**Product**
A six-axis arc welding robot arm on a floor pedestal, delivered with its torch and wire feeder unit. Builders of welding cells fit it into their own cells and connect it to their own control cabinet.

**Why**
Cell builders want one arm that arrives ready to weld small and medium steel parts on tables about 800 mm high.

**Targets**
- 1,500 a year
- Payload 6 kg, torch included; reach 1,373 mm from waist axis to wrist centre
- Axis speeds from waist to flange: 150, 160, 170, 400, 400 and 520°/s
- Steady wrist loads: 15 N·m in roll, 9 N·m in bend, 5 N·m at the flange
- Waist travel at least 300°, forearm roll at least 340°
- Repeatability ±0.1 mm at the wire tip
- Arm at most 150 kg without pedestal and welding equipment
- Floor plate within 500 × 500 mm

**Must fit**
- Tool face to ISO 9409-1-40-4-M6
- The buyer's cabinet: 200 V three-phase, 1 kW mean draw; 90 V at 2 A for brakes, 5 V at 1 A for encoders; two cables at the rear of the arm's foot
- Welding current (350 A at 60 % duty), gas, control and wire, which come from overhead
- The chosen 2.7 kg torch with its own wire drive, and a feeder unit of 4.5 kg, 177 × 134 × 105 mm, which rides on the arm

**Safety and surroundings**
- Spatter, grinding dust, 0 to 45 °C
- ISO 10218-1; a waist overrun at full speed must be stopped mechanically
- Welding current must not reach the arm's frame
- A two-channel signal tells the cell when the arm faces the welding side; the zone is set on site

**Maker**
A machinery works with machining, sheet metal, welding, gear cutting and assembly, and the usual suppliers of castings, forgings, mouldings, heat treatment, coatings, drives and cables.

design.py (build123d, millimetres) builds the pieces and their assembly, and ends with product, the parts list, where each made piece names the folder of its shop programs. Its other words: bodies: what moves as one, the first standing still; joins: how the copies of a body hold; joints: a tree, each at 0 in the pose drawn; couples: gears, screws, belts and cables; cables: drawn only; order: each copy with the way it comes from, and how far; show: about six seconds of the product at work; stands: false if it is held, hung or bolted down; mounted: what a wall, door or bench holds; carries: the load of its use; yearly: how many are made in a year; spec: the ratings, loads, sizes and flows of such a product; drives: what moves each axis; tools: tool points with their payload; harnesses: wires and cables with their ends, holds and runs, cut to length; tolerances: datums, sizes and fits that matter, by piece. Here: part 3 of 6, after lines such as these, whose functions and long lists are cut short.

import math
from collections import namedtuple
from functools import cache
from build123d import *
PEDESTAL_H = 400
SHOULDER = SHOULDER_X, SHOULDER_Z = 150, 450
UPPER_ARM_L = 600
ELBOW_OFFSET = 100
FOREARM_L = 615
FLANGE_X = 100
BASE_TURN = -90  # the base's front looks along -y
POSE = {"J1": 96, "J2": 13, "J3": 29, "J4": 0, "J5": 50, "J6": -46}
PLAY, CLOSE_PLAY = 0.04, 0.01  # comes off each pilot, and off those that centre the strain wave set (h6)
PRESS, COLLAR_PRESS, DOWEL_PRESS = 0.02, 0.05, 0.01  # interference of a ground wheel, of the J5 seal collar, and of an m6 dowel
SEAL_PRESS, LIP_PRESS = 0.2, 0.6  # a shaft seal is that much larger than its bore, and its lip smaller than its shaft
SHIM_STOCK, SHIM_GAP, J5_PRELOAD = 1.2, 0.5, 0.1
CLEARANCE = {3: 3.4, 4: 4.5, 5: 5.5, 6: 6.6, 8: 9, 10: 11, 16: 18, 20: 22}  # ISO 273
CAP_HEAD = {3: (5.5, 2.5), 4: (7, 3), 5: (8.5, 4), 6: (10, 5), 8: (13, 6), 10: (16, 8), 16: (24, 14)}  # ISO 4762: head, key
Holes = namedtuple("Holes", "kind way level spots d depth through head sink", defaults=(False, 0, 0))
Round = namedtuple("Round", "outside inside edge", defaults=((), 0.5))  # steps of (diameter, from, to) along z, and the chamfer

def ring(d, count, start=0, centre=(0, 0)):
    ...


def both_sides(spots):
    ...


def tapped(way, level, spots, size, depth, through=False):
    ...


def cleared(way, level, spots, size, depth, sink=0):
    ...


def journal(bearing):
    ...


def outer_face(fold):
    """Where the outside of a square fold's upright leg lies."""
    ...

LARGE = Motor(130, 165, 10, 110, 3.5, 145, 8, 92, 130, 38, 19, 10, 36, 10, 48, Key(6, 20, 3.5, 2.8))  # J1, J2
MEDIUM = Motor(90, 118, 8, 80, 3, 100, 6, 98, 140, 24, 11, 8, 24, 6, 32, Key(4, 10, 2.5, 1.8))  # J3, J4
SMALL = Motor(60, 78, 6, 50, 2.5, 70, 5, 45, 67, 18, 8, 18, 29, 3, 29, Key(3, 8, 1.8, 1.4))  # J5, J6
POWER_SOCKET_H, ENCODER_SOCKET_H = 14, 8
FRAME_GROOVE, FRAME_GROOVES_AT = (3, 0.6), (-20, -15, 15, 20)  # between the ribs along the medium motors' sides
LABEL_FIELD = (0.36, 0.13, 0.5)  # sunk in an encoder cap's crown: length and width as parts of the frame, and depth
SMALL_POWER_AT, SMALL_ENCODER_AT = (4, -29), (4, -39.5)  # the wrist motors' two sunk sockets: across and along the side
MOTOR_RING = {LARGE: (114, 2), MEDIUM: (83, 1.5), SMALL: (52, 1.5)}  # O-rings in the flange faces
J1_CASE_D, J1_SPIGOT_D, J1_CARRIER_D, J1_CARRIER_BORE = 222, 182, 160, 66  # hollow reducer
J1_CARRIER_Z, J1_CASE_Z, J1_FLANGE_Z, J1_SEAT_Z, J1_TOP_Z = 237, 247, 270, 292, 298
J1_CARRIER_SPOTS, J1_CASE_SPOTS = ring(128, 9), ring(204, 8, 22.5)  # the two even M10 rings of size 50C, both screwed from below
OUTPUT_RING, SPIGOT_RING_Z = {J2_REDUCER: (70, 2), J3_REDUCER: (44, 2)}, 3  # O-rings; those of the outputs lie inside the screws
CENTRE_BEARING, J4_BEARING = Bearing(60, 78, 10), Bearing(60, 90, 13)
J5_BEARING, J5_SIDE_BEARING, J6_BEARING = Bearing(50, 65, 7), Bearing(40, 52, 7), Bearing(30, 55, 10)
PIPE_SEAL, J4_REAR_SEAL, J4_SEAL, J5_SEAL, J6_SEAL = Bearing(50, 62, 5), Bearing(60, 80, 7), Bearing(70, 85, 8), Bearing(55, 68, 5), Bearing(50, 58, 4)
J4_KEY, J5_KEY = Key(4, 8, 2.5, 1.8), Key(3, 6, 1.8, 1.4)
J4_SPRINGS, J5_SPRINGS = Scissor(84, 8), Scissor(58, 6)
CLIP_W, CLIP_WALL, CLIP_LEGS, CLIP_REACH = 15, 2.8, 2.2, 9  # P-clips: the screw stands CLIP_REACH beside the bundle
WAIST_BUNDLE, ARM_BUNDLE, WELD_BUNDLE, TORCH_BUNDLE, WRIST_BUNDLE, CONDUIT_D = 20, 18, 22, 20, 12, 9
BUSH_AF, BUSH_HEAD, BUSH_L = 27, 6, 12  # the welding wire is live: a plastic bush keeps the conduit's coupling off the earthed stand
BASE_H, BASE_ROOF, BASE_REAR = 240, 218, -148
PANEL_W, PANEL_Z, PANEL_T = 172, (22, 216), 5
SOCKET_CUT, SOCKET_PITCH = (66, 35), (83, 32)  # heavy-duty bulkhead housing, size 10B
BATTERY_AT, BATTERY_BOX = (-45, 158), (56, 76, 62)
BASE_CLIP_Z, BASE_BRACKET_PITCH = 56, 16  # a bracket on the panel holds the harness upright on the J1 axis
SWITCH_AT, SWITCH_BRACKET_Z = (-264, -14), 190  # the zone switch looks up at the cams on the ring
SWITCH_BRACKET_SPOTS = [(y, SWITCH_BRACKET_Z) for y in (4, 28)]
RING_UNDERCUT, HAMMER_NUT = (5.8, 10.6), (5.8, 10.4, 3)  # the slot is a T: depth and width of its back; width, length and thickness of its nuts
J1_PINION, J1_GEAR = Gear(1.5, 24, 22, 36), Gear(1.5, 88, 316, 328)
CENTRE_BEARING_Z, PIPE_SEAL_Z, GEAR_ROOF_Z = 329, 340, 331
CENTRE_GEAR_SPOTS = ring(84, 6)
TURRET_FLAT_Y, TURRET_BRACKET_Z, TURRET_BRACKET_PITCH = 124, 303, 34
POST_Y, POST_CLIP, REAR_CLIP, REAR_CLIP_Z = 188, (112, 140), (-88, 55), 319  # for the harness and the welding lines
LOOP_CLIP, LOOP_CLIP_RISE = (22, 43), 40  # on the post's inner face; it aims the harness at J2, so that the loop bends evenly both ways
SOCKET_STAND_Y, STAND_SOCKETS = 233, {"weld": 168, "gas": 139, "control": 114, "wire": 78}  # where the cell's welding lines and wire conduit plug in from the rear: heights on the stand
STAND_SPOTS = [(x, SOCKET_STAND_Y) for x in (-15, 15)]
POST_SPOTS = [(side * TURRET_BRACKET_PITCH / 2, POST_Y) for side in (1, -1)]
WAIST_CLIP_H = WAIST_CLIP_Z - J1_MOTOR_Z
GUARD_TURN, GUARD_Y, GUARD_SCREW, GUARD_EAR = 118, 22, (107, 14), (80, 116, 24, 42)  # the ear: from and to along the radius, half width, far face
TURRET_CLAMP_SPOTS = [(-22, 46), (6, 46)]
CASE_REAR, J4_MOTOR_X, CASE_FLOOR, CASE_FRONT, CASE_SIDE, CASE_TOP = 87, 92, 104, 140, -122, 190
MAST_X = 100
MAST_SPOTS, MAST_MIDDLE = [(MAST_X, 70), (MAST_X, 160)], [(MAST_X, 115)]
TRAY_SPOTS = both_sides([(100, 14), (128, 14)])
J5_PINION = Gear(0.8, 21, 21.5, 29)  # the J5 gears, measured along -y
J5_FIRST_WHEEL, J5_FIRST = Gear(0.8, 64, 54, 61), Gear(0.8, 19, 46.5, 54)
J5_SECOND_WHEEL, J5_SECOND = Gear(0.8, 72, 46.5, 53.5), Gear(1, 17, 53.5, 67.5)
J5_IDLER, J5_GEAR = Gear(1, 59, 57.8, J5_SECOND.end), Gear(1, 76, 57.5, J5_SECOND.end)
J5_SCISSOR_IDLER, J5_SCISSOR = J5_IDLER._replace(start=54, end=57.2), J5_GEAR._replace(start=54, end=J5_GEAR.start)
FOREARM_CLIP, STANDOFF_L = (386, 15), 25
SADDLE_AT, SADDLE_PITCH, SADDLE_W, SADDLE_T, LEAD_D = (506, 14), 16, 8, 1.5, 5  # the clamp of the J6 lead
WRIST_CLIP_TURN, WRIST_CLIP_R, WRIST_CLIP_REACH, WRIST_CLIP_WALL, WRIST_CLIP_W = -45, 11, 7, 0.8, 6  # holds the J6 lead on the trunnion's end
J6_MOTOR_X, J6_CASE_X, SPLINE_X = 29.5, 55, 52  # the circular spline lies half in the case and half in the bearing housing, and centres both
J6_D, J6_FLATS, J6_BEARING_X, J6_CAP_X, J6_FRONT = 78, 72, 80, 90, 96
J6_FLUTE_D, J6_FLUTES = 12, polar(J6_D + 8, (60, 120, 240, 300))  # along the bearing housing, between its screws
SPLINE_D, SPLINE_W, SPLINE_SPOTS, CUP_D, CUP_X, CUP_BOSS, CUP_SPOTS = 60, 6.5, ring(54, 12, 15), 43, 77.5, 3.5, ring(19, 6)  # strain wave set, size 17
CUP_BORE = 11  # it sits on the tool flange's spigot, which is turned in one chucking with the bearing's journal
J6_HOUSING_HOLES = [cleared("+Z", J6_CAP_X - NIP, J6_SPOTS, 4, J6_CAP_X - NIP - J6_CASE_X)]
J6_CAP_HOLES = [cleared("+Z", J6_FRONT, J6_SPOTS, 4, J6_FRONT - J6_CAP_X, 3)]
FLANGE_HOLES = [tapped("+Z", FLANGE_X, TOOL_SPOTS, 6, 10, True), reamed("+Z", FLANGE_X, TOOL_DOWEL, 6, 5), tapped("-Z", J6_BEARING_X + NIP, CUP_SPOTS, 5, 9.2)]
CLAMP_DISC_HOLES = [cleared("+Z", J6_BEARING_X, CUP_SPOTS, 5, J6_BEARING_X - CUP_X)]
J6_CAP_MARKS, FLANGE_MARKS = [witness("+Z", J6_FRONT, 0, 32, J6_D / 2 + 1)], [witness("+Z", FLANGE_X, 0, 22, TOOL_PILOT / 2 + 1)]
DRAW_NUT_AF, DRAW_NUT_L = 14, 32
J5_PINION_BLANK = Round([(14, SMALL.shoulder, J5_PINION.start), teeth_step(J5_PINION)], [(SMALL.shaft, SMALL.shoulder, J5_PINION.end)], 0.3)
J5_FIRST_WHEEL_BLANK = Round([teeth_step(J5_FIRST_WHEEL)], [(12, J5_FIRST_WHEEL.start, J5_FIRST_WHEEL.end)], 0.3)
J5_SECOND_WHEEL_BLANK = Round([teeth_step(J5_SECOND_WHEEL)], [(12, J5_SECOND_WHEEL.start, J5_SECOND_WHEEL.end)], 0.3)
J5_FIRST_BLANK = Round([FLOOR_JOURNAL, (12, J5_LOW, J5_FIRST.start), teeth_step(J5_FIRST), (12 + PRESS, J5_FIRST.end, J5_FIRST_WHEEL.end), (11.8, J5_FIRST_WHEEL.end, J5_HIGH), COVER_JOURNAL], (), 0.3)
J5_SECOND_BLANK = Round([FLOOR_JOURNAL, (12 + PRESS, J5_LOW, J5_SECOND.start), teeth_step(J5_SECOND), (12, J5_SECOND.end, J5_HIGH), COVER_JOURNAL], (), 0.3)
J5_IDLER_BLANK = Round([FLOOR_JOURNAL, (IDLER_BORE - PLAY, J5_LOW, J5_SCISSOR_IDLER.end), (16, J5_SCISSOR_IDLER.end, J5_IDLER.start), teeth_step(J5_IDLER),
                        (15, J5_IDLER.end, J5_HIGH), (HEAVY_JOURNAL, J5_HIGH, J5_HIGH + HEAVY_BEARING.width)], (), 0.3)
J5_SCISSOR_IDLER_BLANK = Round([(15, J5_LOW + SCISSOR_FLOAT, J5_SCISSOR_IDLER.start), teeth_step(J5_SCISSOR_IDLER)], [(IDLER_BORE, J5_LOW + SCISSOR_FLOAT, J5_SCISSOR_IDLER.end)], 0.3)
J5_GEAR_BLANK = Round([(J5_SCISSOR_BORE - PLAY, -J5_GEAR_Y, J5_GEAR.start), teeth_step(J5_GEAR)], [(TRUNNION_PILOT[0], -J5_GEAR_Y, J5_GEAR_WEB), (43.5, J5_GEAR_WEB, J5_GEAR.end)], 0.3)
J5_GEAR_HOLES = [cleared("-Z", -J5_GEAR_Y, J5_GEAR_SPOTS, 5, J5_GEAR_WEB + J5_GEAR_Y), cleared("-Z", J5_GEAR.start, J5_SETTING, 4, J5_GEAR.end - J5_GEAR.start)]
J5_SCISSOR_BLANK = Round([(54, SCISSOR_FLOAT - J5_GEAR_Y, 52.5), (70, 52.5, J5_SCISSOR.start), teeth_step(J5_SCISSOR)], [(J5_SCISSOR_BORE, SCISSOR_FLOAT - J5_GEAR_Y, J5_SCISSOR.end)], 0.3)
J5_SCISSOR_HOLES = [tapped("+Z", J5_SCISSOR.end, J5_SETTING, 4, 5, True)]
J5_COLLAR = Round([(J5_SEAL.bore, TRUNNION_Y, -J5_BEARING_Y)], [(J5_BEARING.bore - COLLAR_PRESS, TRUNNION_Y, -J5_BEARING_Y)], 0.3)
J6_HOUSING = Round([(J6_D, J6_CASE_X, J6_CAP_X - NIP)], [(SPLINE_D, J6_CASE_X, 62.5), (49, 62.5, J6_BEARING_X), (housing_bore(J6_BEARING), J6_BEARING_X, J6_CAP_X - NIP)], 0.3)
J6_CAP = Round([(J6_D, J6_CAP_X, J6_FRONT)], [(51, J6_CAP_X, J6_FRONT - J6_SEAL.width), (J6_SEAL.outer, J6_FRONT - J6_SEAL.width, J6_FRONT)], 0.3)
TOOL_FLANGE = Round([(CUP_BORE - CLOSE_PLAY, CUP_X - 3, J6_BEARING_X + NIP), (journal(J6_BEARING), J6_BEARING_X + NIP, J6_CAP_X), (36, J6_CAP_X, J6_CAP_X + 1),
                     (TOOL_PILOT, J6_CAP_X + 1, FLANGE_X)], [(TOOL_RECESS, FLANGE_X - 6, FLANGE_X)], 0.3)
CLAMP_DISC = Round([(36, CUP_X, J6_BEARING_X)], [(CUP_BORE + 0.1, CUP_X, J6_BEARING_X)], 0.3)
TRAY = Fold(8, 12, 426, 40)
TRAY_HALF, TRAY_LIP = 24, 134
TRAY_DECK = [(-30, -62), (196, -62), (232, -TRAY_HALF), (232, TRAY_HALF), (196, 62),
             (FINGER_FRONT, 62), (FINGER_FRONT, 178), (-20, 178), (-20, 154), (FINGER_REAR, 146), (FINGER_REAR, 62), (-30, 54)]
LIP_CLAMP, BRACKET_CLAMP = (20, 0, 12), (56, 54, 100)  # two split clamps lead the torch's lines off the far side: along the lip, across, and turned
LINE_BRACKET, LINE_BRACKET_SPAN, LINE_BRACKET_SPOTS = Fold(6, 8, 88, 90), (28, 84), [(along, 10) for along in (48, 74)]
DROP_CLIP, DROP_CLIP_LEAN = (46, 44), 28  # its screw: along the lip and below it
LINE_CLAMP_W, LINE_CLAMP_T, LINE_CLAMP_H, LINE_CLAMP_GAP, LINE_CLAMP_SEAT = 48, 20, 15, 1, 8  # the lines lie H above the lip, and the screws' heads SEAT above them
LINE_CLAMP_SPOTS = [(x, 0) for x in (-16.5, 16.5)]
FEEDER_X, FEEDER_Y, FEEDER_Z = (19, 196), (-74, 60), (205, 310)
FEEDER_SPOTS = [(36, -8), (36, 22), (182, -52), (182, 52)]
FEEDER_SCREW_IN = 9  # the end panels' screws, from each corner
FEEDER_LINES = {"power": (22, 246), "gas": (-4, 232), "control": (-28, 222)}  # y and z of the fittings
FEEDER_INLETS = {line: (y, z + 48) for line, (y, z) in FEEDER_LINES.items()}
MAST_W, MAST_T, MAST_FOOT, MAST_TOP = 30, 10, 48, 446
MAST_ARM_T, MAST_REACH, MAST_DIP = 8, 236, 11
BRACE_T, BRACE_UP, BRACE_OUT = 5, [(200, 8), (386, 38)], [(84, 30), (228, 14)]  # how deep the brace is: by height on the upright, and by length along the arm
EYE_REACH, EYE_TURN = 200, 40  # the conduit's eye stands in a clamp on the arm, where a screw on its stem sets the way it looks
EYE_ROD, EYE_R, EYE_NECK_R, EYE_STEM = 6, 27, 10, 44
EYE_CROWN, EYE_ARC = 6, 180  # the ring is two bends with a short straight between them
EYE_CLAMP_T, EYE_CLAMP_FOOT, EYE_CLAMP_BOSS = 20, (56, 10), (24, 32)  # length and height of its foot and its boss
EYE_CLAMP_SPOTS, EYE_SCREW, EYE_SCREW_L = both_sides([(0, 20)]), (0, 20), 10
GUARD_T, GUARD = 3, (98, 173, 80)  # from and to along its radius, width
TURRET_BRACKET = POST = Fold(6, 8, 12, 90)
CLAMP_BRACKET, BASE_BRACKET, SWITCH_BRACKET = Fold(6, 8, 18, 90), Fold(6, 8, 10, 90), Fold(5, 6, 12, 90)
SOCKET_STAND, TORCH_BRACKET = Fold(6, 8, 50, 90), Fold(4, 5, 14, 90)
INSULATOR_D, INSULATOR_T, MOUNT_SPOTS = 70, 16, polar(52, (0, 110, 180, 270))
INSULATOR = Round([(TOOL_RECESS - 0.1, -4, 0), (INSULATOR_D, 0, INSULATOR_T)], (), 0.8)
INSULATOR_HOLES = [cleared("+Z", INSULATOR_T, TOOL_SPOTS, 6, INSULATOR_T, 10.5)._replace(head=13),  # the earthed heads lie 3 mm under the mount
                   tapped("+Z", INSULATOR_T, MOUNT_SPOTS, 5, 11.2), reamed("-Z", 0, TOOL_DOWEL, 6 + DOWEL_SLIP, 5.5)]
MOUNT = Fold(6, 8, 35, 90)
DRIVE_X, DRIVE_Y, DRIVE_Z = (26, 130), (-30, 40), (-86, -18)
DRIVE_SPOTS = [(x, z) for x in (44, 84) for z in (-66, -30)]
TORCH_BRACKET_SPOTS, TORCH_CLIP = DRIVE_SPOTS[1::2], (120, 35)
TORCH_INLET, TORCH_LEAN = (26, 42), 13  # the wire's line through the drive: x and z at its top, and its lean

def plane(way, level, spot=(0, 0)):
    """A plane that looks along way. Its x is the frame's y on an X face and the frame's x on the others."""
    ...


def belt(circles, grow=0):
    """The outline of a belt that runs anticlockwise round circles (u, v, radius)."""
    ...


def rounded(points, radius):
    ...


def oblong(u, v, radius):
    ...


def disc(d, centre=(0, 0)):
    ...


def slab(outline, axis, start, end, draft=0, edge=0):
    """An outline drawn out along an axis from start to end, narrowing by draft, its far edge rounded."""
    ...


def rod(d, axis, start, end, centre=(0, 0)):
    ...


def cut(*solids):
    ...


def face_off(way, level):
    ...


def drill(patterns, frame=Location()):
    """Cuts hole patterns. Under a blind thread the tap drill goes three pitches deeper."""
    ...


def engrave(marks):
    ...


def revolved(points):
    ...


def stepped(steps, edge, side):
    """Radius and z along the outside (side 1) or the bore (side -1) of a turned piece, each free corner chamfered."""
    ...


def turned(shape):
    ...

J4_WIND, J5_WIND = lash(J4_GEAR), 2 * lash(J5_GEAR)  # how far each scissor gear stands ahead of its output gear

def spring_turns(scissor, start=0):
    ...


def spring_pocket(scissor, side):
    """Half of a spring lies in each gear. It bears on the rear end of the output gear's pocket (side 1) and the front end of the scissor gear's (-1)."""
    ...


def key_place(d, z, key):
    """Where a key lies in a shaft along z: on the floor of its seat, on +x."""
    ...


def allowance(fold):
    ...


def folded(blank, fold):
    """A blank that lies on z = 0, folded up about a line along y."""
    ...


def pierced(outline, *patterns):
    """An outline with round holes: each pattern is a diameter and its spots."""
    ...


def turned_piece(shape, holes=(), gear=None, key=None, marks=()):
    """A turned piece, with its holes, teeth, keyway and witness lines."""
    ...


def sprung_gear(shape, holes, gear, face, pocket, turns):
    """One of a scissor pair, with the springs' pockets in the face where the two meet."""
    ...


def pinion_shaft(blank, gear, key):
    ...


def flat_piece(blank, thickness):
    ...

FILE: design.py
def with_flats(shape, holes, marks=(), flutes=()):
    """A ring of the J6 unit, with the two flats that let it pass between the tines."""
    with BuildPart() as piece:
        add(turned(shape))
        face_off("+X", J6_FLATS / 2)
        face_off("-X", -J6_FLATS / 2)
        for spot in flutes:
            cut(rod(J6_FLUTE_D, "Z", J6_CASE_X, J6_FRONT, spot))
        drill(holes)
        engrave(marks)
    return piece.part


def make_j6_bearing_housing():
    return with_flats(J6_HOUSING, J6_HOUSING_HOLES, flutes=J6_FLUTES)


def make_j6_cap():
    return with_flats(J6_CAP, J6_CAP_HOLES, J6_CAP_MARKS)


def make_tool_flange():
    return turned_piece(TOOL_FLANGE, FLANGE_HOLES, marks=FLANGE_MARKS)


def make_j6_clamp_disc():
    return turned_piece(CLAMP_DISC, CLAMP_DISC_HOLES)


def make_j5_pinion():
    return turned_piece(J5_PINION_BLANK, gear=J5_PINION, key=SMALL.key)


def make_j5_first_wheel():
    return turned_piece(J5_FIRST_WHEEL_BLANK, gear=J5_FIRST_WHEEL, key=J5_KEY)


def make_j5_second_wheel():
    return turned_piece(J5_SECOND_WHEEL_BLANK, gear=J5_SECOND_WHEEL, key=J5_KEY)


def make_j5_first_shaft():
    return pinion_shaft(J5_FIRST_BLANK, J5_FIRST, J5_KEY)


def make_j5_second_shaft():
    return pinion_shaft(J5_SECOND_BLANK, J5_SECOND, J5_KEY)


def make_j5_idler():
    return turned_piece(J5_IDLER_BLANK, gear=J5_IDLER)


def make_j5_final_gear():
    return sprung_gear(J5_GEAR_BLANK, J5_GEAR_HOLES, J5_GEAR, J5_GEAR.start, spring_pocket(J5_SPRINGS, 1), spring_turns(J5_SPRINGS))


def make_j5_scissor_gear():
    return sprung_gear(J5_SCISSOR_BLANK, J5_SCISSOR_HOLES, J5_SCISSOR, J5_GEAR.start, spring_pocket(J5_SPRINGS, -1), spring_turns(J5_SPRINGS, -J5_WIND))


def make_j5_scissor_idler():
    return turned_piece(J5_SCISSOR_IDLER_BLANK, gear=J5_SCISSOR_IDLER)


def make_j5_seal_collar():
    return turned_piece(J5_COLLAR)


def make_key(key):
    with BuildPart() as part:
        with BuildSketch():
            SlotOverall(key.length, key.side)
        extrude(amount=key.side)
    return part.part


# ================================================================ brackets and the torch mount
def past(fold, run):
    """Where a point that lies run beyond the bend is in the blank."""
    return fold.start + allowance(fold) + run


def bracket(blank, fold, holes=()):
    with BuildPart() as piece:
        add(folded(blank, fold))
        if holes:
            drill(holes)
    return piece.part


def clip_reach(d):
    return d / 2 + CLIP_REACH


TRAY_CLIPS = {"elbow": (-17.5, 44), "finger": (-8, 166)}
TRAY_HOLES = [tapped("+Z", TRAY.t, list(TRAY_CLIPS.values()), 6, TRAY.t, True)]
LIP = Pos(TRAY.start, 0, TRAY.t + TRAY.radius) * Rot(0, -TRAY.angle, 0) * Pos(0, 0, -TRAY.radius)  # on top of the tray's raised end
LINE_BRACKET_AT = LIP * Plane((0, 0, -TRAY.t), (0, 1, 0), (0, 0, -1)).location  # its x runs across the lip, and its y along it
LIP_SEAT = LIP * Pos(LIP_CLAMP[:2]) * Rot(0, 0, LIP_CLAMP[2] - 90)
BRACKET_SEAT = Pos(BRACKET_CLAMP[1::-1]) * Rot(180, 0, BRACKET_CLAMP[2] - 180)
LINE_CLAMP_THREADS = [tapped("+Z", 0, LINE_CLAMP_SPOTS, 5, TRAY.t, True)]
LIP_HOLES = [tapped("+Z", 0, LINE_BRACKET_SPOTS, 5, TRAY.t, True)]


def tray_blank():
    end = past(TRAY, TRAY_LIP)
    outline = rounded([*TRAY_DECK[:3], (end, -TRAY_HALF), (end, TRAY_HALF), *TRAY_DECK[3:]], 4)
    return pierced(outline, (CLEARANCE[6], TRAY_SPOTS + FEEDER_SPOTS))


def make_feeder_tray():
    with BuildPart() as tray:
        add(bracket(tray_blank(), TRAY, TRAY_HOLES))
        drill(LINE_CLAMP_THREADS, LIP_SEAT)
        drill(LIP_HOLES, LIP)
    return tray.part


def line_bracket_blank():
    (rear, front), (along, below) = LINE_BRACKET_SPAN, DROP_CLIP
    deck, root, end = BRACKET_CLAMP[1] + 16, LINE_BRACKET.start - 6, past(LINE_BRACKET, below - 5)
    outline = rounded([(0, rear), (end, rear), (end, along + 10), (root, along + 10), (deck, front), (0, front)], 4)
    return pierced(outline, (CLEARANCE[5], [spot[::-1] for spot in LINE_BRACKET_SPOTS]))


LINE_BRACKET_HOLES = [tapped("+X", outer_face(LINE_BRACKET), [DROP_CLIP], 6, LINE_BRACKET.t, True)]


def make_line_bracket():
    with BuildPart() as piece:
        add(bracket(line_bracket_blank(), LINE_BRACKET, LINE_BRACKET_HOLES))
        drill(LINE_CLAMP_THREADS, BRACKET_SEAT)
    return piece.part


# Both halves of a line clamp are drawn round the lines, which run along z.
LINE_SADDLE_HOLES = [cleared("-Y", -LINE_CLAMP_H, LINE_CLAMP_SPOTS, 5, LINE_CLAMP_H)]
LINE_CAP_HOLES = [cleared("+Y", LINE_CLAMP_W / 2, LINE_CLAMP_SPOTS, 5, LINE_CLAMP_W / 2, LINE_CLAMP_W / 2 - LINE_CLAMP_SEAT)]


def line_saddle_blank():
    return pierced(oblong((-LINE_CLAMP_W / 2, LINE_CLAMP_W / 2), (-LINE_CLAMP_H, -LINE_CLAMP_GAP / 2), 1.5), (TORCH_BUNDLE, [(0, 0)]))


def line_cap_blank():
    with BuildSketch() as blank:
        Circle(LINE_CLAMP_W / 2)
        Circle(TORCH_BUNDLE / 2, mode=Mode.SUBTRACT)
        face_off("-Y", LINE_CLAMP_GAP / 2)
    return blank.sketch


def clamp_half(blank, holes):
    with BuildPart() as half:
        extrude(blank, LINE_CLAMP_T / 2, both=True)
        drill(holes)
    return half.part


def make_line_saddle():
    return clamp_half(line_saddle_blank(), LINE_SADDLE_HOLES)


def make_line_cap():
    return clamp_half(line_cap_blank(), LINE_CAP_HOLES)


MAST_Y = CASE_SIDE - MAST_T
MAST_ARM = Pos(MAST_X, MAST_Y, MAST_TOP) * Rot(-MAST_DIP, 0, 0)  # under the arm, at the mast's outer corner: y runs along the arm
MAST_HOLES = [cleared("-Y", MAST_Y, MAST_SPOTS + MAST_MIDDLE, 6, MAST_T)]
MAST_ARM_HOLES = [tapped("+Z", MAST_ARM_T, [(x, EYE_REACH + y) for x, y in EYE_CLAMP_SPOTS], 5, MAST_ARM_T, True)]
EYE_CLAMP_HOLES = [cleared("+Y", EYE_CLAMP_FOOT[1], [spot[::-1] for spot in EYE_CLAMP_SPOTS], 5, EYE_CLAMP_FOOT[1]),
                   Holes("drill", "+Y", EYE_CLAMP_BOSS[1], [(0, 0)], EYE_ROD + 0.2, EYE_CLAMP_BOSS[1], True),
                   tapped("+Z", EYE_CLAMP_T / 2, [EYE_SCREW], 5, EYE_CLAMP_T / 2 - 1.5, True)]


def under_arm(along, below=0):
    """The y and z of a point under the mast's arm."""
    return tuple((MAST_ARM * Pos(0, along, -below)).position)[1:]


MAST_CORNER = under_arm(MAST_T / math.cos(math.radians(MAST_DIP)))


def make_conduit_mast():
    with BuildPart() as mast:
        with BuildSketch(Plane.YZ.offset(MAST_X)):
            Polygon((MAST_Y, MAST_FOOT), (CASE_SIDE, MAST_FOOT), MAST_CORNER, under_arm(0), align=None)
        extrude(amount=MAST_W / 2, both=True)
        drill(MAST_HOLES)
    return mast.part


def make_mast_arm():
    with BuildPart() as arm:
        Box(MAST_W, MAST_REACH, MAST_ARM_T, align=(Align.CENTER, Align.MIN, Align.MIN))
        drill(MAST_ARM_HOLES)
    return arm.part


def mast_brace_blank():
    """A web in the mast's corner, which runs out down the upright and along the arm."""
    with BuildSketch() as blank:
        Polygon((CASE_SIDE, BRACE_UP[0][0]), *[(CASE_SIDE + deep, z) for z, deep in BRACE_UP], *[under_arm(*point) for point in BRACE_OUT], under_arm(BRACE_OUT[-1][0]), MAST_CORNER, align=None)
    return blank.sketch


def make_mast_brace():
    return flat_piece(mast_brace_blank(), BRACE_T)


def eye_clamp_blank():
    (foot, foot_h), (boss, boss_h) = EYE_CLAMP_FOOT, EYE_CLAMP_BOSS
    half = [(foot / 2, 0), (foot / 2, foot_h), (boss / 2, foot_h), (boss / 2, boss_h)]
    return rounded(half + [(-x, y) for x, y in half[::-1]], 2)


def make_eye_clamp():
    with BuildPart() as clamp:
        extrude(eye_clamp_blank(), EYE_CLAMP_T / 2, both=True)
        drill(EYE_CLAMP_HOLES)
    return clamp.part


EYE_NECK_TURN = math.degrees(math.acos(EYE_NECK_R / (EYE_NECK_R + EYE_R)))  # centres the ring over its stem
EYE_H = EYE_STEM + (EYE_NECK_R + EYE_R) * math.sin(math.radians(EYE_NECK_TURN))


def make_conduit_eye():
    with BuildPart() as eye:
        with BuildLine(Plane.XZ) as path:
            Line((0, 0), (0, EYE_STEM))
            CenterArc((EYE_NECK_R, EYE_STEM), EYE_NECK_R, 180, -EYE_NECK_TURN)
            CenterArc((0, EYE_H), EYE_R, -EYE_NECK_TURN, EYE_NECK_TURN + 90)
            Line((0, EYE_H + EYE_R), (-EYE_CROWN, EYE_H + EYE_R))
            CenterArc((-EYE_CROWN, EYE_H), EYE_R, 90, EYE_ARC)
        with BuildSketch():
            Circle(EYE_ROD / 2)
        sweep(path=path.line)
    return eye.part


def guard_blank():
    return pierced(oblong(GUARD[:2], (-GUARD[2] / 2, GUARD[2] / 2), 4), (CLEARANCE[5], both_sides([GUARD_SCREW])))


def make_shoulder_guard():
    with BuildPart() as guard:
        extrude(guard_blank(), GUARD_T)
    return guard.part


def turret_bracket_blank():
    return pierced(oblong((-10, past(TURRET_BRACKET, SOCKET_STAND_Y + 3 - TURRET_FLAT_Y)), (-27, 27), 6), (CLEARANCE[6], both_sides([(0, TURRET_BRACKET_PITCH / 2)])))


TURRET_BRACKET_HOLES = [tapped("+X", outer_face(TURRET_BRACKET), [(x, y - TURRET_FLAT_Y) for x, y in POST_SPOTS + STAND_SPOTS], 6, TURRET_BRACKET.t, True)]


def make_turret_bracket():
    return bracket(turret_bracket_blank(), TURRET_BRACKET, TURRET_BRACKET_HOLES)


def post_blank():
    ahead, root = POST_CLIP[0], past(POST, 14)
    top = past(POST, POST_CLIP[1] + 14)
    outline = rounded([(-10, 27), (-10, -27), (root, -27), (top - 44, -ahead - 16), (top, -ahead - 16), (top, 20 - ahead), (root, 27)], 6)
    return pierced(outline, (CLEARANCE[6], [(0, x) for x, _ in POST_SPOTS]))


POST_HOLES = [tapped("+X", outer_face(POST), [(-x, z) for x, z in (POST_CLIP, LOOP_CLIP)], 6, POST.t, True)]


def make_cable_post():
    return bracket(post_blank(), POST, POST_HOLES)


def socket_stand_blank():
    weld = past(SOCKET_STAND, STAND_SOCKETS["weld"] - SOCKET_STAND.t - SOCKET_STAND.radius)
    return pierced(oblong((-42, weld + 20), (-17, 17), 6), (CLEARANCE[6], [(STAND_SPOTS[0][0] - x, 0) for x, _ in STAND_SPOTS]), (20.5, [(weld, 0)]))


SOCKET_STAND_HOLES = [tapped("+X", outer_face(SOCKET_STAND), [(0, STAND_SOCKETS[line]) for line in lines], size, SOCKET_STAND.t, True) for lines, size in ((("gas", "control"), 12), (("wire",), 20))]


def make_socket_stand():
    return bracket(socket_stand_blank(), SOCKET_STAND, SOCKET_STAND_HOLES)


def clamp_bracket_blank():
    return pierced(oblong((-10, past(CLAMP_BRACKET, WAIST_CLIP_H)), (-34, 16), 6), (CLEARANCE[6], [(0, x) for x, _ in TURRET_CLAMP_SPOTS]))


CLAMP_BRACKET_HOLES = [tapped("+X", outer_face(CLAMP_BRACKET), [(-clip_reach(WAIST_BUNDLE), WAIST_CLIP_H)], 6, CLAMP_BRACKET.t, True)]


def make_waist_bracket():
    return bracket(clamp_bracket_blank(), CLAMP_BRACKET, CLAMP_BRACKET_HOLES)


def base_bracket_blank():
    return oblong((-BASE_BRACKET_PITCH - 7, past(BASE_BRACKET, -BASE_REAR - 6)), (-12, 12), 4)


BASE_BRACKET_HOLES = [tapped("-Z", 0, [(0, 0), (-BASE_BRACKET_PITCH, 0)], 5, BASE_BRACKET.t, True),
                      tapped("+X", outer_face(BASE_BRACKET), [(0, -BASE_REAR - clip_reach(WAIST_BUNDLE))], 6, BASE_BRACKET.t, True)]


def make_base_bracket():
    return bracket(base_bracket_blank(), BASE_BRACKET, BASE_BRACKET_HOLES)


def switch_bracket_blank():
    root, end = past(SWITCH_BRACKET, 14), past(SWITCH_BRACKET, BASE_REAR - SWITCH_AT[0] - 2)
    outline = rounded([(-12, 40), (-12, -8), (root, -8), (end - 28, SWITCH_AT[1] - 14), (end, SWITCH_AT[1] - 14), (end, SWITCH_AT[1] + 14), (root, 40)], 4)
    return pierced(outline, (CLEARANCE[5], [(0, y) for y, _ in SWITCH_BRACKET_SPOTS]))


SWITCH_BRACKET_HOLES = [tapped("+X", outer_face(SWITCH_BRACKET), [(SWITCH_AT[1], BASE_REAR - PANEL_T - SWITCH_AT[0])], 12, SWITCH_BRACKET.t, True)]


def make_switch_bracket():
    return bracket(switch_bracket_blank(), SWITCH_BRACKET, SWITCH_BRACKET_HOLES)


def make_insulating_disc():
    return turned_piece(INSULATOR, INSULATOR_HOLES)


def mount_blank():
    leg = INSULATOR_T + MOUNT.t + MOUNT.radius
    outline = rounded([(-35, 35), (-35, -35), (22, -35), (22, -76), (past(MOUNT, 66), -76), (past(MOUNT, 66), -18), (past(MOUNT, 6), 35)], 5)
    return pierced(outline, (CLEARANCE[5], MOUNT_SPOTS + [(past(MOUNT, x - leg), z) for x, z in DRIVE_SPOTS]))


def make_torch_mount():
    return bracket(mount_blank(), MOUNT)


def torch_bracket_blank():
    (near, _), (far, _) = TORCH_BRACKET_SPOTS
    root, end, tip = past(TORCH_BRACKET, 16), past(TORCH_BRACKET, TORCH_CLIP[1] + 1), TORCH_CLIP[0] + 10
    outline = rounded([(-9, near - 9), (root, near - 9), (end, far), (end, tip), (root, tip), (root - 6, far + 9), (-9, far + 9)], 4)
    return pierced(outline, (CLEARANCE[5], [(0, near), (0, far)]))


TORCH_BRACKET_HOLES = [tapped("+X", outer_face(TORCH_BRACKET), [TORCH_CLIP], 6, TORCH_BRACKET.t, True)]


def make_torch_bracket():
    return bracket(torch_bracket_blank(), TORCH_BRACKET, TORCH_BRACKET_HOLES)


# ================================================================ bought: motors and reducers
def motor_section(m):
    """A motor's square frame, with its corners cut and fluted for the flange screws."""
    with BuildSketch() as section:
        Rectangle(m.frame, m.frame)
        Rectangle(1.12 * m.frame, 1.12 * m.frame, rotation=45, mode=Mode.INTERSECT)
        with Locations(*ring(m.circle, 4, 45)):
            Circle(CAP_HEAD[m.screw][0] / 2 + 2.5, mode=Mode.SUBTRACT)
        if m == MEDIUM:
            with PolarLocations(m.frame / 2, 4), Locations(*[(0, across) for across in FRAME_GROOVES_AT]):
                Rectangle(2 * FRAME_GROOVE[1], FRAME_GROOVE[0], mode=Mode.SUBTRACT)
    return section.sketch


def face_groove(size, level, inward):
    """An O-ring's groove in a face."""
    bore, cord = size
    return revolved([(bore / 2 + r, level + inward * z) for r, z in ((-0.1, 0), (1.35 * cord, 0), (1.35 * cord, 0.8 * cord), (-0.1, 0.8 * cord))])


def power_socket(m):
    """The mouth of a motor's power socket, on its +x side."""
    return Vector(m.frame / 2, *SMALL_POWER_AT) if m == SMALL else Vector(m.frame / 2 + POWER_SOCKET_H, 0, 16 - m.stator)


def encoder_socket(m):
    return Vector(m.frame / 2, *SMALL_ENCODER_AT) if m == SMALL else Vector(0.47 * m.frame + ENCODER_SOCKET_H, 0, -m.body - 9)


def make_motor_stator(m):
    section = motor_section(m)
    with BuildPart() as stator:
        with BuildSketch():
            Rectangle(m.frame, m.frame)
            Circle(m.corner / 2, mode=Mode.INTERSECT)
            with Locations(*ring(m.circle, 4, 45)):
                Circle(CLEARANCE[m.screw] / 2, mode=Mode.SUBTRACT)
        extrude(amount=-m.flange)
        extrude(section, -m.stator)
        add(turned(Round([(m.pilot - (CLOSE_PLAY if m == SMALL else PLAY), -1, m.pilot_h)])))
        with BuildSketch(Plane.XY.offset(-0.3 * m.stator)):  # seam between end shield and lamination stack
            add(section)
            Rectangle(m.frame - 1.6, m.frame - 1.6, mode=Mode.SUBTRACT)
        extrude(amount=1, mode=Mode.SUBTRACT)
        cut(rod(0.5 * m.frame + 1, "Z", -m.stator + 6, -m.flange - 6), rod(m.shaft + 3.1, "Z", -m.stator, m.pilot_h))
        cut(face_groove(MOTOR_RING[m], 0, -1))
        if m != SMALL:
            mouth = power_socket(m)
            add(slab(oblong((-13, 13), (mouth.Z - 13, mouth.Z + 13), 3), "X", m.frame / 2 - 1, m.frame / 2 + 3))
            add(rod(20, "X", m.frame / 2, mouth.X, (0, mouth.Z)))
    return stator.part


def motor_key_place(m):
    return key_place(m.shaft, (m.shoulder + m.seat_end) / 2, m.key)


def make_motor_rotor(m):
    steps = [(m.shaft + 3, -m.body - 6, -m.stator + 6.2), (0.5 * m.frame, -m.stator + 6.2, -m.flange - 6.2), (m.shaft + 3, -m.flange - 6.2, m.shoulder), (m.shaft, m.shoulder, m.seat_end - 0.2)]
    with BuildPart() as rotor:
        add(turned(Round(steps + [(m.thread, m.seat_end - 0.2, m.tip)] * (m != SMALL), (), 0.3)))
        add(rod(0.6 * m.frame, "Z", -m.stator - 8, -m.stator - 4))  # brake disc
        add(rod(0.4 * m.frame, "Z", -m.body - 6, -m.body - 5))  # code disc
        cut(motor_key_place(m) * make_key(m.key))
        if m == SMALL:
            cut(rod(m.thread, "Z", m.tip - 9, m.tip))
    return rotor.part


def make_motor_brake(m):
    section = motor_section(m)
    with BuildPart() as brake:
        add(slab(section, "Z", -m.stator, -m.body))
        chamfer(brake.edges().group_by(Axis.Z)[-1], 0.6)
        cut(rod(0.6 * m.frame + 2, "Z", -m.stator - 8.2, -m.stator - 3.8), rod(m.shaft + 4, "Z", -m.body, -m.stator))
    return brake.part


def make_motor_encoder(m):
    with BuildPart() as cap:
        if m == SMALL:
            add(slab(disc(42), "Z", -m.body, -m.body - m.cap, 2, 2))
        else:
            skirt = 18
            for width, sides, height in ((0.96 * m.frame, 8, skirt), (0.62 * m.frame, 8, m.cap)):
                add(slab(rounded(ring(width / math.cos(math.pi / sides), sides, 180 / sides), 0.2 * width), "Z", -m.body, -m.body - height, 6, 3))
            add(rod(14, "X", 0.4 * m.frame, encoder_socket(m).X, (0, encoder_socket(m).Z)))
            for spot in ring(0.77 * m.frame, 4, 45):  # the cap's sunk screws
                cut(rod(9, "Z", -m.body - skirt, -m.body - skirt + 4, spot))
                add(plane("-Z", -m.body - skirt + 4, spot).location * make_cap_screw(4, 4))
            long, wide, crown = LABEL_FIELD[0] * m.frame / 2, LABEL_FIELD[1] * m.frame / 2, -m.body - m.cap
            cut(slab(oblong((-wide, wide), (-long, long), 2), "Z", crown, crown + LABEL_FIELD[2]))
        cut(rod(0.5 * m.frame, "Z", -m.body - 12, -m.body))
    return cap.part


def spigot_groove(d, z):
    return revolved([(d / 2 - 1.5, z - 1.4), (d / 2, z - 1.4), (d / 2, z + 1.4), (d / 2 - 1.5, z + 1.4)])


def ball_rows(d, levels, play=0):
    """A reducer's two main bearings, each drawn as a ridge on the carrier."""
    return [revolved([(d / 2 - 1, z - 5 - play), (d / 2 + 4 + play, z), (d / 2 - 1, z + 5 + play)]) for z in levels]


def make_reducer_case(r):
    with BuildPart() as case:
        add(turned(Round([(r.spigot - PLAY, -r.depth, 0), (r.outer, 0, r.flange), (r.spigot - 2, r.flange, r.nose)], [(r.carrier + 0.1, -r.depth, r.nose)], 0.8)))
        cut(spigot_groove(r.spigot, -SPIGOT_RING_Z), *ball_rows(r.carrier, (4, r.nose - 12), 0.1))
        drill([cleared("+Z", r.flange, ring(r.circle, 12), r.screw, r.flange)])
    return case.part


def output_holes(r):
    return [tapped("+Z", r.output, ring(r.out_circle, r.out_count), r.out_screw, r.thread)]


def make_reducer_carrier(r):
    with BuildPart() as carrier:
        add(turned(Round([(r.carrier - PLAY, 2 - r.depth, r.output)], [(r.bore, 2 - r.depth, r.output)], 0.8)))
        add(ball_rows(r.carrier, (4, r.nose - 12)))
        cut(face_groove(OUTPUT_RING[r], r.output, -1))
        drill(output_holes(r))
    return carrier.part


J2_INPUT_WEB = (LARGE.seat_end + DRAW_NUT_L + 2, 78)


def make_j2_input_gear():
    return turned_piece(Round([(30, LARGE.shoulder, 70), (22, 70, 86)], [(LARGE.shaft, LARGE.shoulder, J2_INPUT_WEB[0]), (CLEARANCE[6], *J2_INPUT_WEB), (12, J2_INPUT_WEB[1], 86)]), key=LARGE.key)


def make_j3_input_gear():
    return turned_piece(Round([(24, MEDIUM.shoulder, 36)], [(MEDIUM.shaft, MEDIUM.shoulder, MEDIUM.seat_end), (18, MEDIUM.seat_end, 36)]), key=MEDIUM.key)


J1_CARRIER_HOLES = [tapped("-Z", J1_CARRIER_Z, J1_CARRIER_SPOTS, 10, 22)]
J1_INPUT_HOLES = [tapped("+Z", J1_GEAR.start, CENTRE_GEAR_SPOTS, 5, 10, True)]

J1_BALL_ROWS, PIPE_RING_Z = (J1_CASE_Z + 9, J1_SEAT_Z - 9), 252


def make_j1_reducer_case():
    with BuildPart() as case:
        add(turned(Round([(J1_SPIGOT_D - PLAY, J1_CASE_Z, J1_FLANGE_Z), (J1_CASE_D, J1_FLANGE_Z, J1_SEAT_Z), (J1_SPIGOT_D - PLAY, J1_SEAT_Z, J1_TOP_Z)],
                         [(J1_CARRIER_D + 0.1, J1_CASE_Z, J1_TOP_Z)], 0.8)))
        cut(spigot_groove(J1_SPIGOT_D, J1_SEAT_Z + SPIGOT_RING_Z), *ball_rows(J1_CARRIER_D, J1_BALL_ROWS, 0.1))
        drill([cleared("-Z", J1_FLANGE_Z, J1_CASE_SPOTS, 10, J1_SEAT_Z - J1_FLANGE_Z)])
    return case.part


def make_j1_reducer_carrier():
    with BuildPart() as carrier:
        add(turned(Round([(J1_CARRIER_D - PLAY, J1_CARRIER_Z, J1_TOP_Z)], [(76, J1_CARRIER_Z, 245), (PIPE_SEAL.bore + 0.2, 245, 260), (J1_CARRIER_BORE, 260, J1_TOP_Z)], 0.8)))
        add(ball_rows(J1_CARRIER_D, J1_BALL_ROWS))
        cut(rod(PIPE_SEAL.bore + 3.2, "Z", PIPE_RING_Z - 1.4, PIPE_RING_Z + 1.4))
        drill(J1_CARRIER_HOLES)
    return carrier.part


def make_j1_reducer_input():
    top = CENTRE_BEARING_Z + CENTRE_BEARING.width
    return turned_piece(Round([(J1_CARRIER_BORE - 0.1, 260.1, 306), (96, 306, J1_GEAR.start), (66 - PLAY, J1_GEAR.start, CENTRE_BEARING_Z), (journal(CENTRE_BEARING), CENTRE_BEARING_Z, top)],
                              [(53, 260.1, top)]), J1_INPUT_HOLES)


def make_circular_spline():
    return turned_piece(Round([(SPLINE_D - CLOSE_PLAY, SPLINE_X, SPLINE_X + SPLINE_W)], [(CUP_D + 0.2, SPLINE_X, SPLINE_X + SPLINE_W)], 0.3),
                        [cleared("+Z", SPLINE_X + SPLINE_W, SPLINE_SPOTS, 3, SPLINE_W)])


def make_flexspline():
    r, wall, boss, bore = CUP_D / 2, 0.5, 13.6, CUP_BORE / 2
    with BuildPart() as cup:
        add(revolved([(r, SPLINE_X), (r, CUP_X - 2.5), (r - 2, CUP_X - 0.5), (boss, CUP_X - 0.5), (boss, CUP_X), (bore, CUP_X), (bore, CUP_X - CUP_BOSS), (boss, CUP_X - CUP_BOSS),
                      (boss, CUP_X - 1), (r - 2.2, CUP_X - 1), (r - wall, CUP_X - 2.7), (r - wall, SPLINE_X)]))
        drill([cleared("+Z", CUP_X, CUP_SPOTS, 5, CUP_BOSS)])
    return cup.part


def make_wave_generator():
    plug = SPLINE_X - J6_MOTOR_X
    return turned_piece(Round([(19, SMALL.shoulder, plug), (CUP_D - 1.1, plug, SMALL.seat_end)], [(SMALL.shaft, SMALL.shoulder, SMALL.seat_end)], 0.3), key=SMALL.key)


# ================================================================ bought: standard parts
def raceway(b):
    """Radius of the gap between a bearing's rings, and its row of balls or rollers drawn as a ridge."""
    r, ridge = b.bore / 2 + 0.16 * (b.outer - b.bore), 0.2 * b.width
    return [(r, 0), (r, b.width / 2 - ridge), (r + ridge, b.width / 2), (r, b.width / 2 + ridge), (r, b.width)]


def make_inner_ring(b):
    return revolved(raceway(b) + stepped([(b.bore, 0, b.width)], 0.3, -1)[::-1])


def make_outer_ring(b):
    track = [(r + 0.05, min(max(z, 0.4), b.width - 0.4)) for r, z in raceway(b)]  # the shields lie a little below the faces
    lip = b.outer / 2 - 0.16 * (b.outer - b.bore)
    return revolved([(lip, 0), (lip, 0.4), *track, (lip, b.width - 0.4), (lip, b.width), *stepped([(b.outer, 0, b.width)], 0.3, 1)[::-1]])


def make_shaft_seal(s):
    section = [(0.93, 0), (1, 0.1), (1, 0.9), (0.93, 1), (0.72, 1), (0.72, 0.28), (0.36, 0.28), (0.4, 0.9), (0.2, 0.95), (0, 0.72), (0.18, 0.28), (0.2, 0)]
    lip, rim = (s.bore - LIP_PRESS) / 2, (s.outer + SEAL_PRESS) / 2
    return revolved([(lip + a * (rim - lip), b * s.width) for a, b in section])


def make_o_ring(bore, cord):
    with BuildPart() as part:
        Torus((bore + cord) / 2, cord / 2)
    return part.part


def socket_screw(d, length, head, key, depth):
    tip = min(0.12 * d, 0.6)
    with BuildPart(mode=Mode.PRIVATE) as screw:
        add(revolved([(0, -length), (d / 2 - tip, -length), (d / 2, tip - length), (d / 2, 0), *head]))
        with BuildSketch(Plane.XY.offset(head[-1][1])):
            RegularPolygon(key / 2, 6, major_radius=False)
        extrude(amount=-depth, mode=Mode.SUBTRACT)
    return screw.part


@cache
def make_cap_screw(d, length):
    head, key = CAP_HEAD[d]
    return socket_screw(d, length, [(head / 2, 0), (head / 2, 0.9 * d), (head / 2 - 0.09 * d, d), (0, d)], key, 0.55 * d)


def make_button_screw(d, length):
    head, height = {4: 7.6, 5: 9.5, 6: 10.5}[d], 0.55 * d
    return socket_screw(d, length, [(head / 2, 0), (head / 2, 0.15 * height), (0.45 * head, 0.4 * height), (0.25 * head, height), (0, height)], {4: 2.5, 5: 3, 6: 4}[d], 0.35 * d)


def make_set_screw(d, length):
    return socket_screw(d, length, [(0, 0)], d / 2, 0.39 * d)


NUT = {6: (10, 5.2), 10: (16, 8.4), 20: (24, 6)}  # ISO 4032, and a gland lock nut: across flats, height
WASHER = {3: (3.2, 12, 1), 6: (6.4, 14, 1.5), 10: (10.5, 23, 2.5), 16: (17, 30, 3)}  # shaft end washer; DIN 6796 spring washers; ISO 7089
PLAIN_WASHER = (6.4, 12, 1.6)  # ISO 7089 M6


def make_nut(d):
    with BuildPart() as nut:
        with BuildSketch():
            RegularPolygon(NUT[d][0] / 2, 6, major_radius=False)
            Circle(d / 2, mode=Mode.SUBTRACT)
        extrude(amount=NUT[d][1])
    return nut.part


def flat_ring(bore, outer, t):
    return revolved([(bore / 2, 0), (outer / 2, 0), (outer / 2, t), (bore / 2, t)])


def make_washer(d):
    return flat_ring(*WASHER[d])


def make_j5_shim():
    return flat_ring(J5_SIDE_BEARING.outer - 4, J5_SIDE_BEARING.outer - 0.2, SHIM_GAP + J5_PRELOAD)


def make_plain_washer():
    return flat_ring(*PLAIN_WASHER)


def make_dowel(d, length):
    return turned(Round([(d + DOWEL_PRESS, 0, length)], (), 0.1 * d))


def make_grease_inlet():
    with BuildPart() as nipple:
        add(revolved([(0, -5.5), (2.4, -5.5), (3, -4.9), (3, 3), (2.45, 4.4), (2.45, 5.8), (3.25, 6.8), (3.25, 7.9), (1.6, 10.5), (0, 10.5)]))
        with BuildSketch():
            RegularPolygon(3.5, 6, major_radius=False)
        extrude(amount=3)
    return nipple.part


def make_p_clip(d):
    """The screw stands on the origin, and the bundle runs along y on its -x side."""
    r, reach = d / 2 + CLIP_WALL, clip_reach(d)
    with BuildPart() as clip:
        with BuildSketch(Plane.XZ):
            Polygon((-reach, 0), (7.5, 0), (7.5, CLIP_LEGS), (-reach, CLIP_LEGS), align=None)
            with Locations((-reach, r + 0.05)):
                Circle(r)
                Circle(d / 2, mode=Mode.SUBTRACT)
        extrude(amount=CLIP_W / 2, both=True)
        cut(rod(6.4, "Z", 0, CLIP_LEGS))
    return clip.part


def make_lead_clamp():
    """A saddle over a lead that runs along x."""
    with BuildPart() as saddle:
        with BuildSketch(Plane.YZ):
            Rectangle(SADDLE_PITCH + SADDLE_W, SADDLE_T, align=(Align.CENTER, Align.MIN))
            for d, mode in ((LEAD_D + 2 * SADDLE_T, Mode.ADD), (LEAD_D, Mode.SUBTRACT)):
                SlotCenterToCenter(LEAD_D, d, 90, mode=mode)
        extrude(amount=SADDLE_W / 2, both=True)
        face_off("-Z", 0)
        drill([cleared("+Z", SADDLE_T, both_sides([(0, SADDLE_PITCH / 2)]), 3, SADDLE_T)])
    return saddle.part


def make_wrist_clip():
    """The screw stands on the origin, and the lead runs along y on its +x side."""
    r = LEAD_D / 2 + WRIST_CLIP_WALL
    with BuildPart() as clip:
        with BuildSketch(Plane.XZ):
            Polygon((-3.2, 0), (WRIST_CLIP_REACH, 0), (WRIST_CLIP_REACH, 2 * WRIST_CLIP_WALL), (-3.2, 2 * WRIST_CLIP_WALL), align=None)
            with Locations((WRIST_CLIP_REACH, r + 0.05)):
                Circle(r)
                Circle(LEAD_D / 2, mode=Mode.SUBTRACT)
        extrude(amount=WRIST_CLIP_W / 2, both=True)
        cut(rod(3.2, "Z", 0, 2 * WRIST_CLIP_WALL))
    return clip.part


HAMMER_NECK = 1.5
HAMMER_HOLES = [tapped("+Z", HAMMER_NECK, [(0, 0)], 5, HAMMER_NECK + HAMMER_NUT[2], True)]


def make_hammer_nut():
    """It drops into the slot, and turns until its two square corners meet the slot's sides."""
    w, long, t = HAMMER_NUT
    with BuildPart() as nut:
        with BuildSketch() as head:
            Rectangle(w, long)
            fillet(head.vertices().filter_by(lambda v: v.X * v.Y > 0), 4)
        extrude(amount=-t)
        add(rod(w - 0.1, "Z", -1, HAMMER_NECK))
        drill(HAMMER_HOLES)
    return nut.part


STANDOFF_HOLES, STANDOFF_STUD = [tapped("+Z", STANDOFF_L, [(0, 0)], 6, 10)], 10


def make_standoff():
    with BuildPart() as standoff:
        with BuildSketch():
            RegularPolygon(5, 6, major_radius=False)
        extrude(amount=STANDOFF_L)
        add(rod(6, "Z", -STANDOFF_STUD, 0))
        drill(STANDOFF_HOLES)
    return standoff.part


# ================================================================ bought: connectors and welding equipment
SOCKET_H, HOOD_H, GLAND_H, INSERT_DEPTH = 28, 72, 26, 12


def make_panel_socket():
    with BuildPart() as socket:
        add(slab(oblong((-46.5, 46.5), (-21.5, 21.5), 4), "Z", 0, 4))
        add(slab(oblong((-36.5, 36.5), (-21.5, 21.5), 5), "Z", 0, SOCKET_H))
        add(slab(oblong((-32, 32), (-16, 16), 2), "Z", 0, -INSERT_DEPTH))
        for side in (1, -1):  # the locking lever's cheeks
            add(slab(belt([(0, 14, 6), (20, 22, 4)]), "Y", side * 21, side * 24))
        drill([cleared("+Z", 4, both_sides([(u * SOCKET_PITCH[0] / 2, SOCKET_PITCH[1] / 2) for u in (1, -1)]), 4, 4)])
    return socket.part


def make_hood():
    with BuildPart() as hood:
        add(slab(oblong((-36.5, 36.5), (-21.5, 21.5), 5), "Z", 0, HOOD_H, 1, 3))
        add(rod(8, "Y", -25, 25, (0, 10)))
        with BuildSketch(Plane.XY.offset(HOOD_H)):
            RegularPolygon(16, 6, major_radius=False)
        extrude(amount=8)
        add(slab(disc(28), "Z", HOOD_H, HOOD_H + GLAND_H, 3, 5))
    return hood.part


def make_battery_box():
    w, h, deep = BATTERY_BOX
    with BuildPart() as box:
        add(slab(oblong((-w / 2, w / 2), (-h / 2, h / 2), 4), "Z", 0, 4))
        add(slab(oblong((-w / 2, w / 2), (-w / 2, w / 2), 6), "Z", 0, deep - 6, 0.5))
        add(slab(oblong((-w / 2, w / 2), (-w / 2, w / 2), 6), "Z", deep - 6, deep, 0, 2))  # lid
        add(rod(11.6, "Z", -PANEL_T, 0))  # the bush that takes its leads through the panel
        drill([cleared("+Z", 4, both_sides([(0, h / 2 - 4)]), 4, 4)])
    return box.part


def make_bulkhead(d, head, inside, outside):
    """A fitting that screws into a panel up to its hexagon."""
    with BuildPart() as fitting:
        add(turned(Round([(d, -inside, outside)])))
        with BuildSketch():
            RegularPolygon(head / 2, 6, major_radius=False)
        extrude(amount=5)
    return fitting.part


BUSH_THREAD = [tapped("+Z", BUSH_HEAD, [(0, 0)], 12, BUSH_HEAD + BUSH_L, True)]


def make_coupling_bush():
    with BuildPart() as bush:
        add(turned(Round([(20, -BUSH_L, BUSH_HEAD)])))
        with BuildSketch():
            RegularPolygon(BUSH_AF / 2, 6, major_radius=False)
        extrude(amount=BUSH_HEAD)
        drill(BUSH_THREAD)
    return bush.part


FEEDER_HOLES = [tapped("-Z", CASE_TOP + TRAY.t, FEEDER_SPOTS, 6, 10)]
FITTING_L = 26


def make_wire_feeder():
    with BuildPart() as feeder:
        add(slab(oblong(FEEDER_Y, FEEDER_Z, 4), "X", *FEEDER_X))
        for x, inward, fittings in zip(FEEDER_X, (1, -1), (FEEDER_INLETS, FEEDER_LINES)):  # end panels, sunk in the wrap-round cover
            cut(slab(oblong((FEEDER_Y[0] + 2, FEEDER_Y[1] - 2), (FEEDER_Z[0] + 2, FEEDER_Z[1] - 2), 2), "X", x, x + 2 * inward))
            for spot in fittings.values():
                add(slab(rounded(ring(20, 6, 0, spot), 1), "X", x + 3 * inward, x - 10 * inward))
                add(rod(13, "X", x, x - FITTING_L * inward, spot))
            for y in (FEEDER_Y[0] + FEEDER_SCREW_IN, FEEDER_Y[1] - FEEDER_SCREW_IN):
                for z in (FEEDER_Z[0] + FEEDER_SCREW_IN, FEEDER_Z[1] - FEEDER_SCREW_IN):
                    add(plane("-X" if inward > 0 else "+X", x + 2 * inward, (y, z)).location * make_button_screw(4, 8))
        for spot in FEEDER_SPOTS:  # insulating feet
            add(rod(16, "Z", CASE_TOP + TRAY.t, FEEDER_Z[0] + 1, spot))
        drill(FEEDER_HOLES)
    return feeder.part


WIRE_LINE = Pos(TORCH_INLET[0], 0, TORCH_INLET[1]) * Rot(0, 90 + TORCH_LEAN, 0)  # z runs down the wire from the drive's top
INLET_L, INLET_SEAT, STUB_L, BODY_AT, NECK_RUN, NECK_BEND, NOZZLE_L = 48, 3, 10, (123, 228), 60, 8, 62
POWER_BLOCK, BLOCK_SPOTS, ROLL_SPOTS = (DRIVE_X[1], 150), [(11, -7), (-11, -7)], [(48, 0), (112, 0)]
BODY_NUT = (38, 138, 148)  # the collar nut under the power block: across corners, from, to
POWER_LUG = (140, 22, 4)
ROLL_FAR, TORCH_LINES = 26, {"power": POWER_LUG[::2], "gas": (116, 6), "control": (84, 24)}  # x and z of the fittings
DRIVE_PAD_Y, BLOCK_SINK = MOUNT.start + MOUNT.radius, 8
DRIVE_HOLES = [tapped("+Y", DRIVE_PAD_Y, DRIVE_SPOTS, 5, 10), cleared("-Z", DRIVE_Z[0], ROLL_SPOTS, 5, DRIVE_Z[1] - DRIVE_Z[0], 28)]
ROLL_HOLES = [tapped("-Z", DRIVE_Z[1], ROLL_SPOTS, 5, 12), tapped("+X", DRIVE_X[1], BLOCK_SPOTS, 4, 10)]
INLET_THREAD, BLOCK_THREAD = [tapped("-Z", INLET_SEAT, [(0, 0)], 12, STUB_L + 2)], [tapped("+Z", BODY_AT[0], [(0, 0)], 20, STUB_L + 3, True)]
BODY_THREAD, NOZZLE_THREAD = [tapped("+Z", BODY_AT[1], [(0, 0)], 12, STUB_L + 2)], [tapped("-Z", 0, [(0, 0)], 12, STUB_L + 2, True)]


def make_wire_drive():
    with BuildPart() as drive:
        add(slab(oblong(DRIVE_X, DRIVE_Z, 5), "Y", DRIVE_Y[1], DRIVE_Y[0], 0, 3))
        add(slab(oblong((34, 94), (-76, -20), 5), "Y", DRIVE_Y[1], DRIVE_PAD_Y))  # mounting pad
        drill(DRIVE_HOLES)
    return drive.part


def make_roll_cover():
    top, bottom = DRIVE_X
    with BuildPart() as cover:
        add(slab(rounded([(top, DRIVE_Z[1]), (bottom, DRIVE_Z[1]), (bottom, 34), (top, 54)], 3), "Y", ROLL_FAR, DRIVE_Y[0], 0, 2))
        add(Solid.make_cylinder(3.5, 96, Plane((top + 4, DRIVE_Y[0] + 4, 53), z_dir=(104, 0, -20))))  # hinge
        add(slab(disc(16, (top + 30, 0)), "Z", 44, 70, 2, 3))  # pressure knob
        add(slab(disc(10, (top + 12, -10)), "Z", 48, 62, 2, 2))  # latch
        cut(WIRE_LINE * rod(16, "Z", -6, INLET_SEAT))
        drill(ROLL_HOLES)
        drill(INLET_THREAD, WIRE_LINE)
    return cover.part


def make_conduit_inlet():
    return turned(Round([(13, -INLET_L, -26), (17, -26, -8), (15, -8, INLET_SEAT), (12, INLET_SEAT, INLET_SEAT + STUB_L)]))


def make_power_block():
    with BuildPart() as block:
        add(slab(belt([(0, 4, 22), (0, 36, 14)]), "X", *POWER_BLOCK, 0, 2))
        add(Pos(sum(POWER_BLOCK) / 2, 0, 49) * make_cap_screw(6, 10))  # clamps the liner
        cut(WIRE_LINE * rod(31, "Z", BODY_AT[0], BODY_AT[0] + 12))
        drill([cleared("+X", POWER_BLOCK[1], BLOCK_SPOTS, 4, POWER_BLOCK[1] - POWER_BLOCK[0], BLOCK_SINK)])
        drill(BLOCK_THREAD, WIRE_LINE)
    return block.part


def make_torch_body():
    with BuildPart() as body:
        add(turned(Round([(20, BODY_AT[0] - STUB_L, BODY_AT[0]), (30, BODY_AT[0], 150), (40, 150, 190), (36, 190, BODY_AT[1])], (), 1.5)))
        add(slab(rounded(ring(BODY_NUT[0], 6), 2), "Z", *BODY_NUT[1:]))
        drill(BODY_THREAD)
    return body.part


NECK_R, NECK_D, NECK_TAIL = 200, 16, 40
NECK_END = Pos(NECK_R, 0, BODY_AT[1] + NECK_RUN) * Rot(0, NECK_BEND, 0) * Pos(-NECK_R, 0, NECK_TAIL)


def make_swan_neck():
    with BuildPart() as neck:
        with BuildLine(Plane.XZ) as path:
            Line((0, BODY_AT[1]), (0, BODY_AT[1] + NECK_RUN))
            bend = CenterArc((NECK_R, BODY_AT[1] + NECK_RUN), NECK_R, 180, -NECK_BEND)
            PolarLine(bend @ 1, NECK_TAIL, 90 - NECK_BEND)
        with BuildSketch(Plane.XY.offset(BODY_AT[1])):
            Circle(NECK_D / 2)
        sweep(path=path.line)
        add([rod(12, "Z", BODY_AT[1] - STUB_L, BODY_AT[1] + 1), NECK_END * rod(12, "Z", -1, STUB_L)])
    return neck.part


def make_gas_nozzle():
    """The nozzle round its contact tip."""
    with BuildPart() as nozzle:
        add(revolved([(0.6, 0), (11, 0), (11, NOZZLE_L - 18), (8.5, NOZZLE_L), (7, NOZZLE_L), (9, NOZZLE_L - 18), (9, 16), (4, 16), (3, NOZZLE_L + 1), (0.6, NOZZLE_L + 1)]))
        drill(NOZZLE_THREAD)
    return nozzle.part


# ================================================================ where everything goes, in the order of assembly
BASE = Pos(0, 0, PEDESTAL_H) * Rot(0, 0, BASE_TURN)
TURRET = BASE * Rot(0, 0, POSE["J1"])
UPPER_ARM = TURRET * Pos(SHOULDER_X, 0, SHOULDER_Z) * Rot(0, POSE["J2"], 0)
ELBOW = UPPER_ARM * Pos(0, 0, UPPER_ARM_L) * Rot(0, POSE["J3"], 0)
FOREARM = ELBOW * Pos(0, 0, ELBOW_OFFSET) * Rot(POSE["J4"], 0, 0)
WRIST = FOREARM * Pos(FOREARM_L, 0, 0) * Rot(0, POSE["J5"], 0)
TOOL = WRIST * Pos(FLANGE_X, 0, 0) * Rot(POSE["J6"], 0, 0)

places, bodies, joins, order, holds = {}, {"base": []}, [], [], {}


def at(frame, *point):
    return list((frame * Pos(*point)).position)
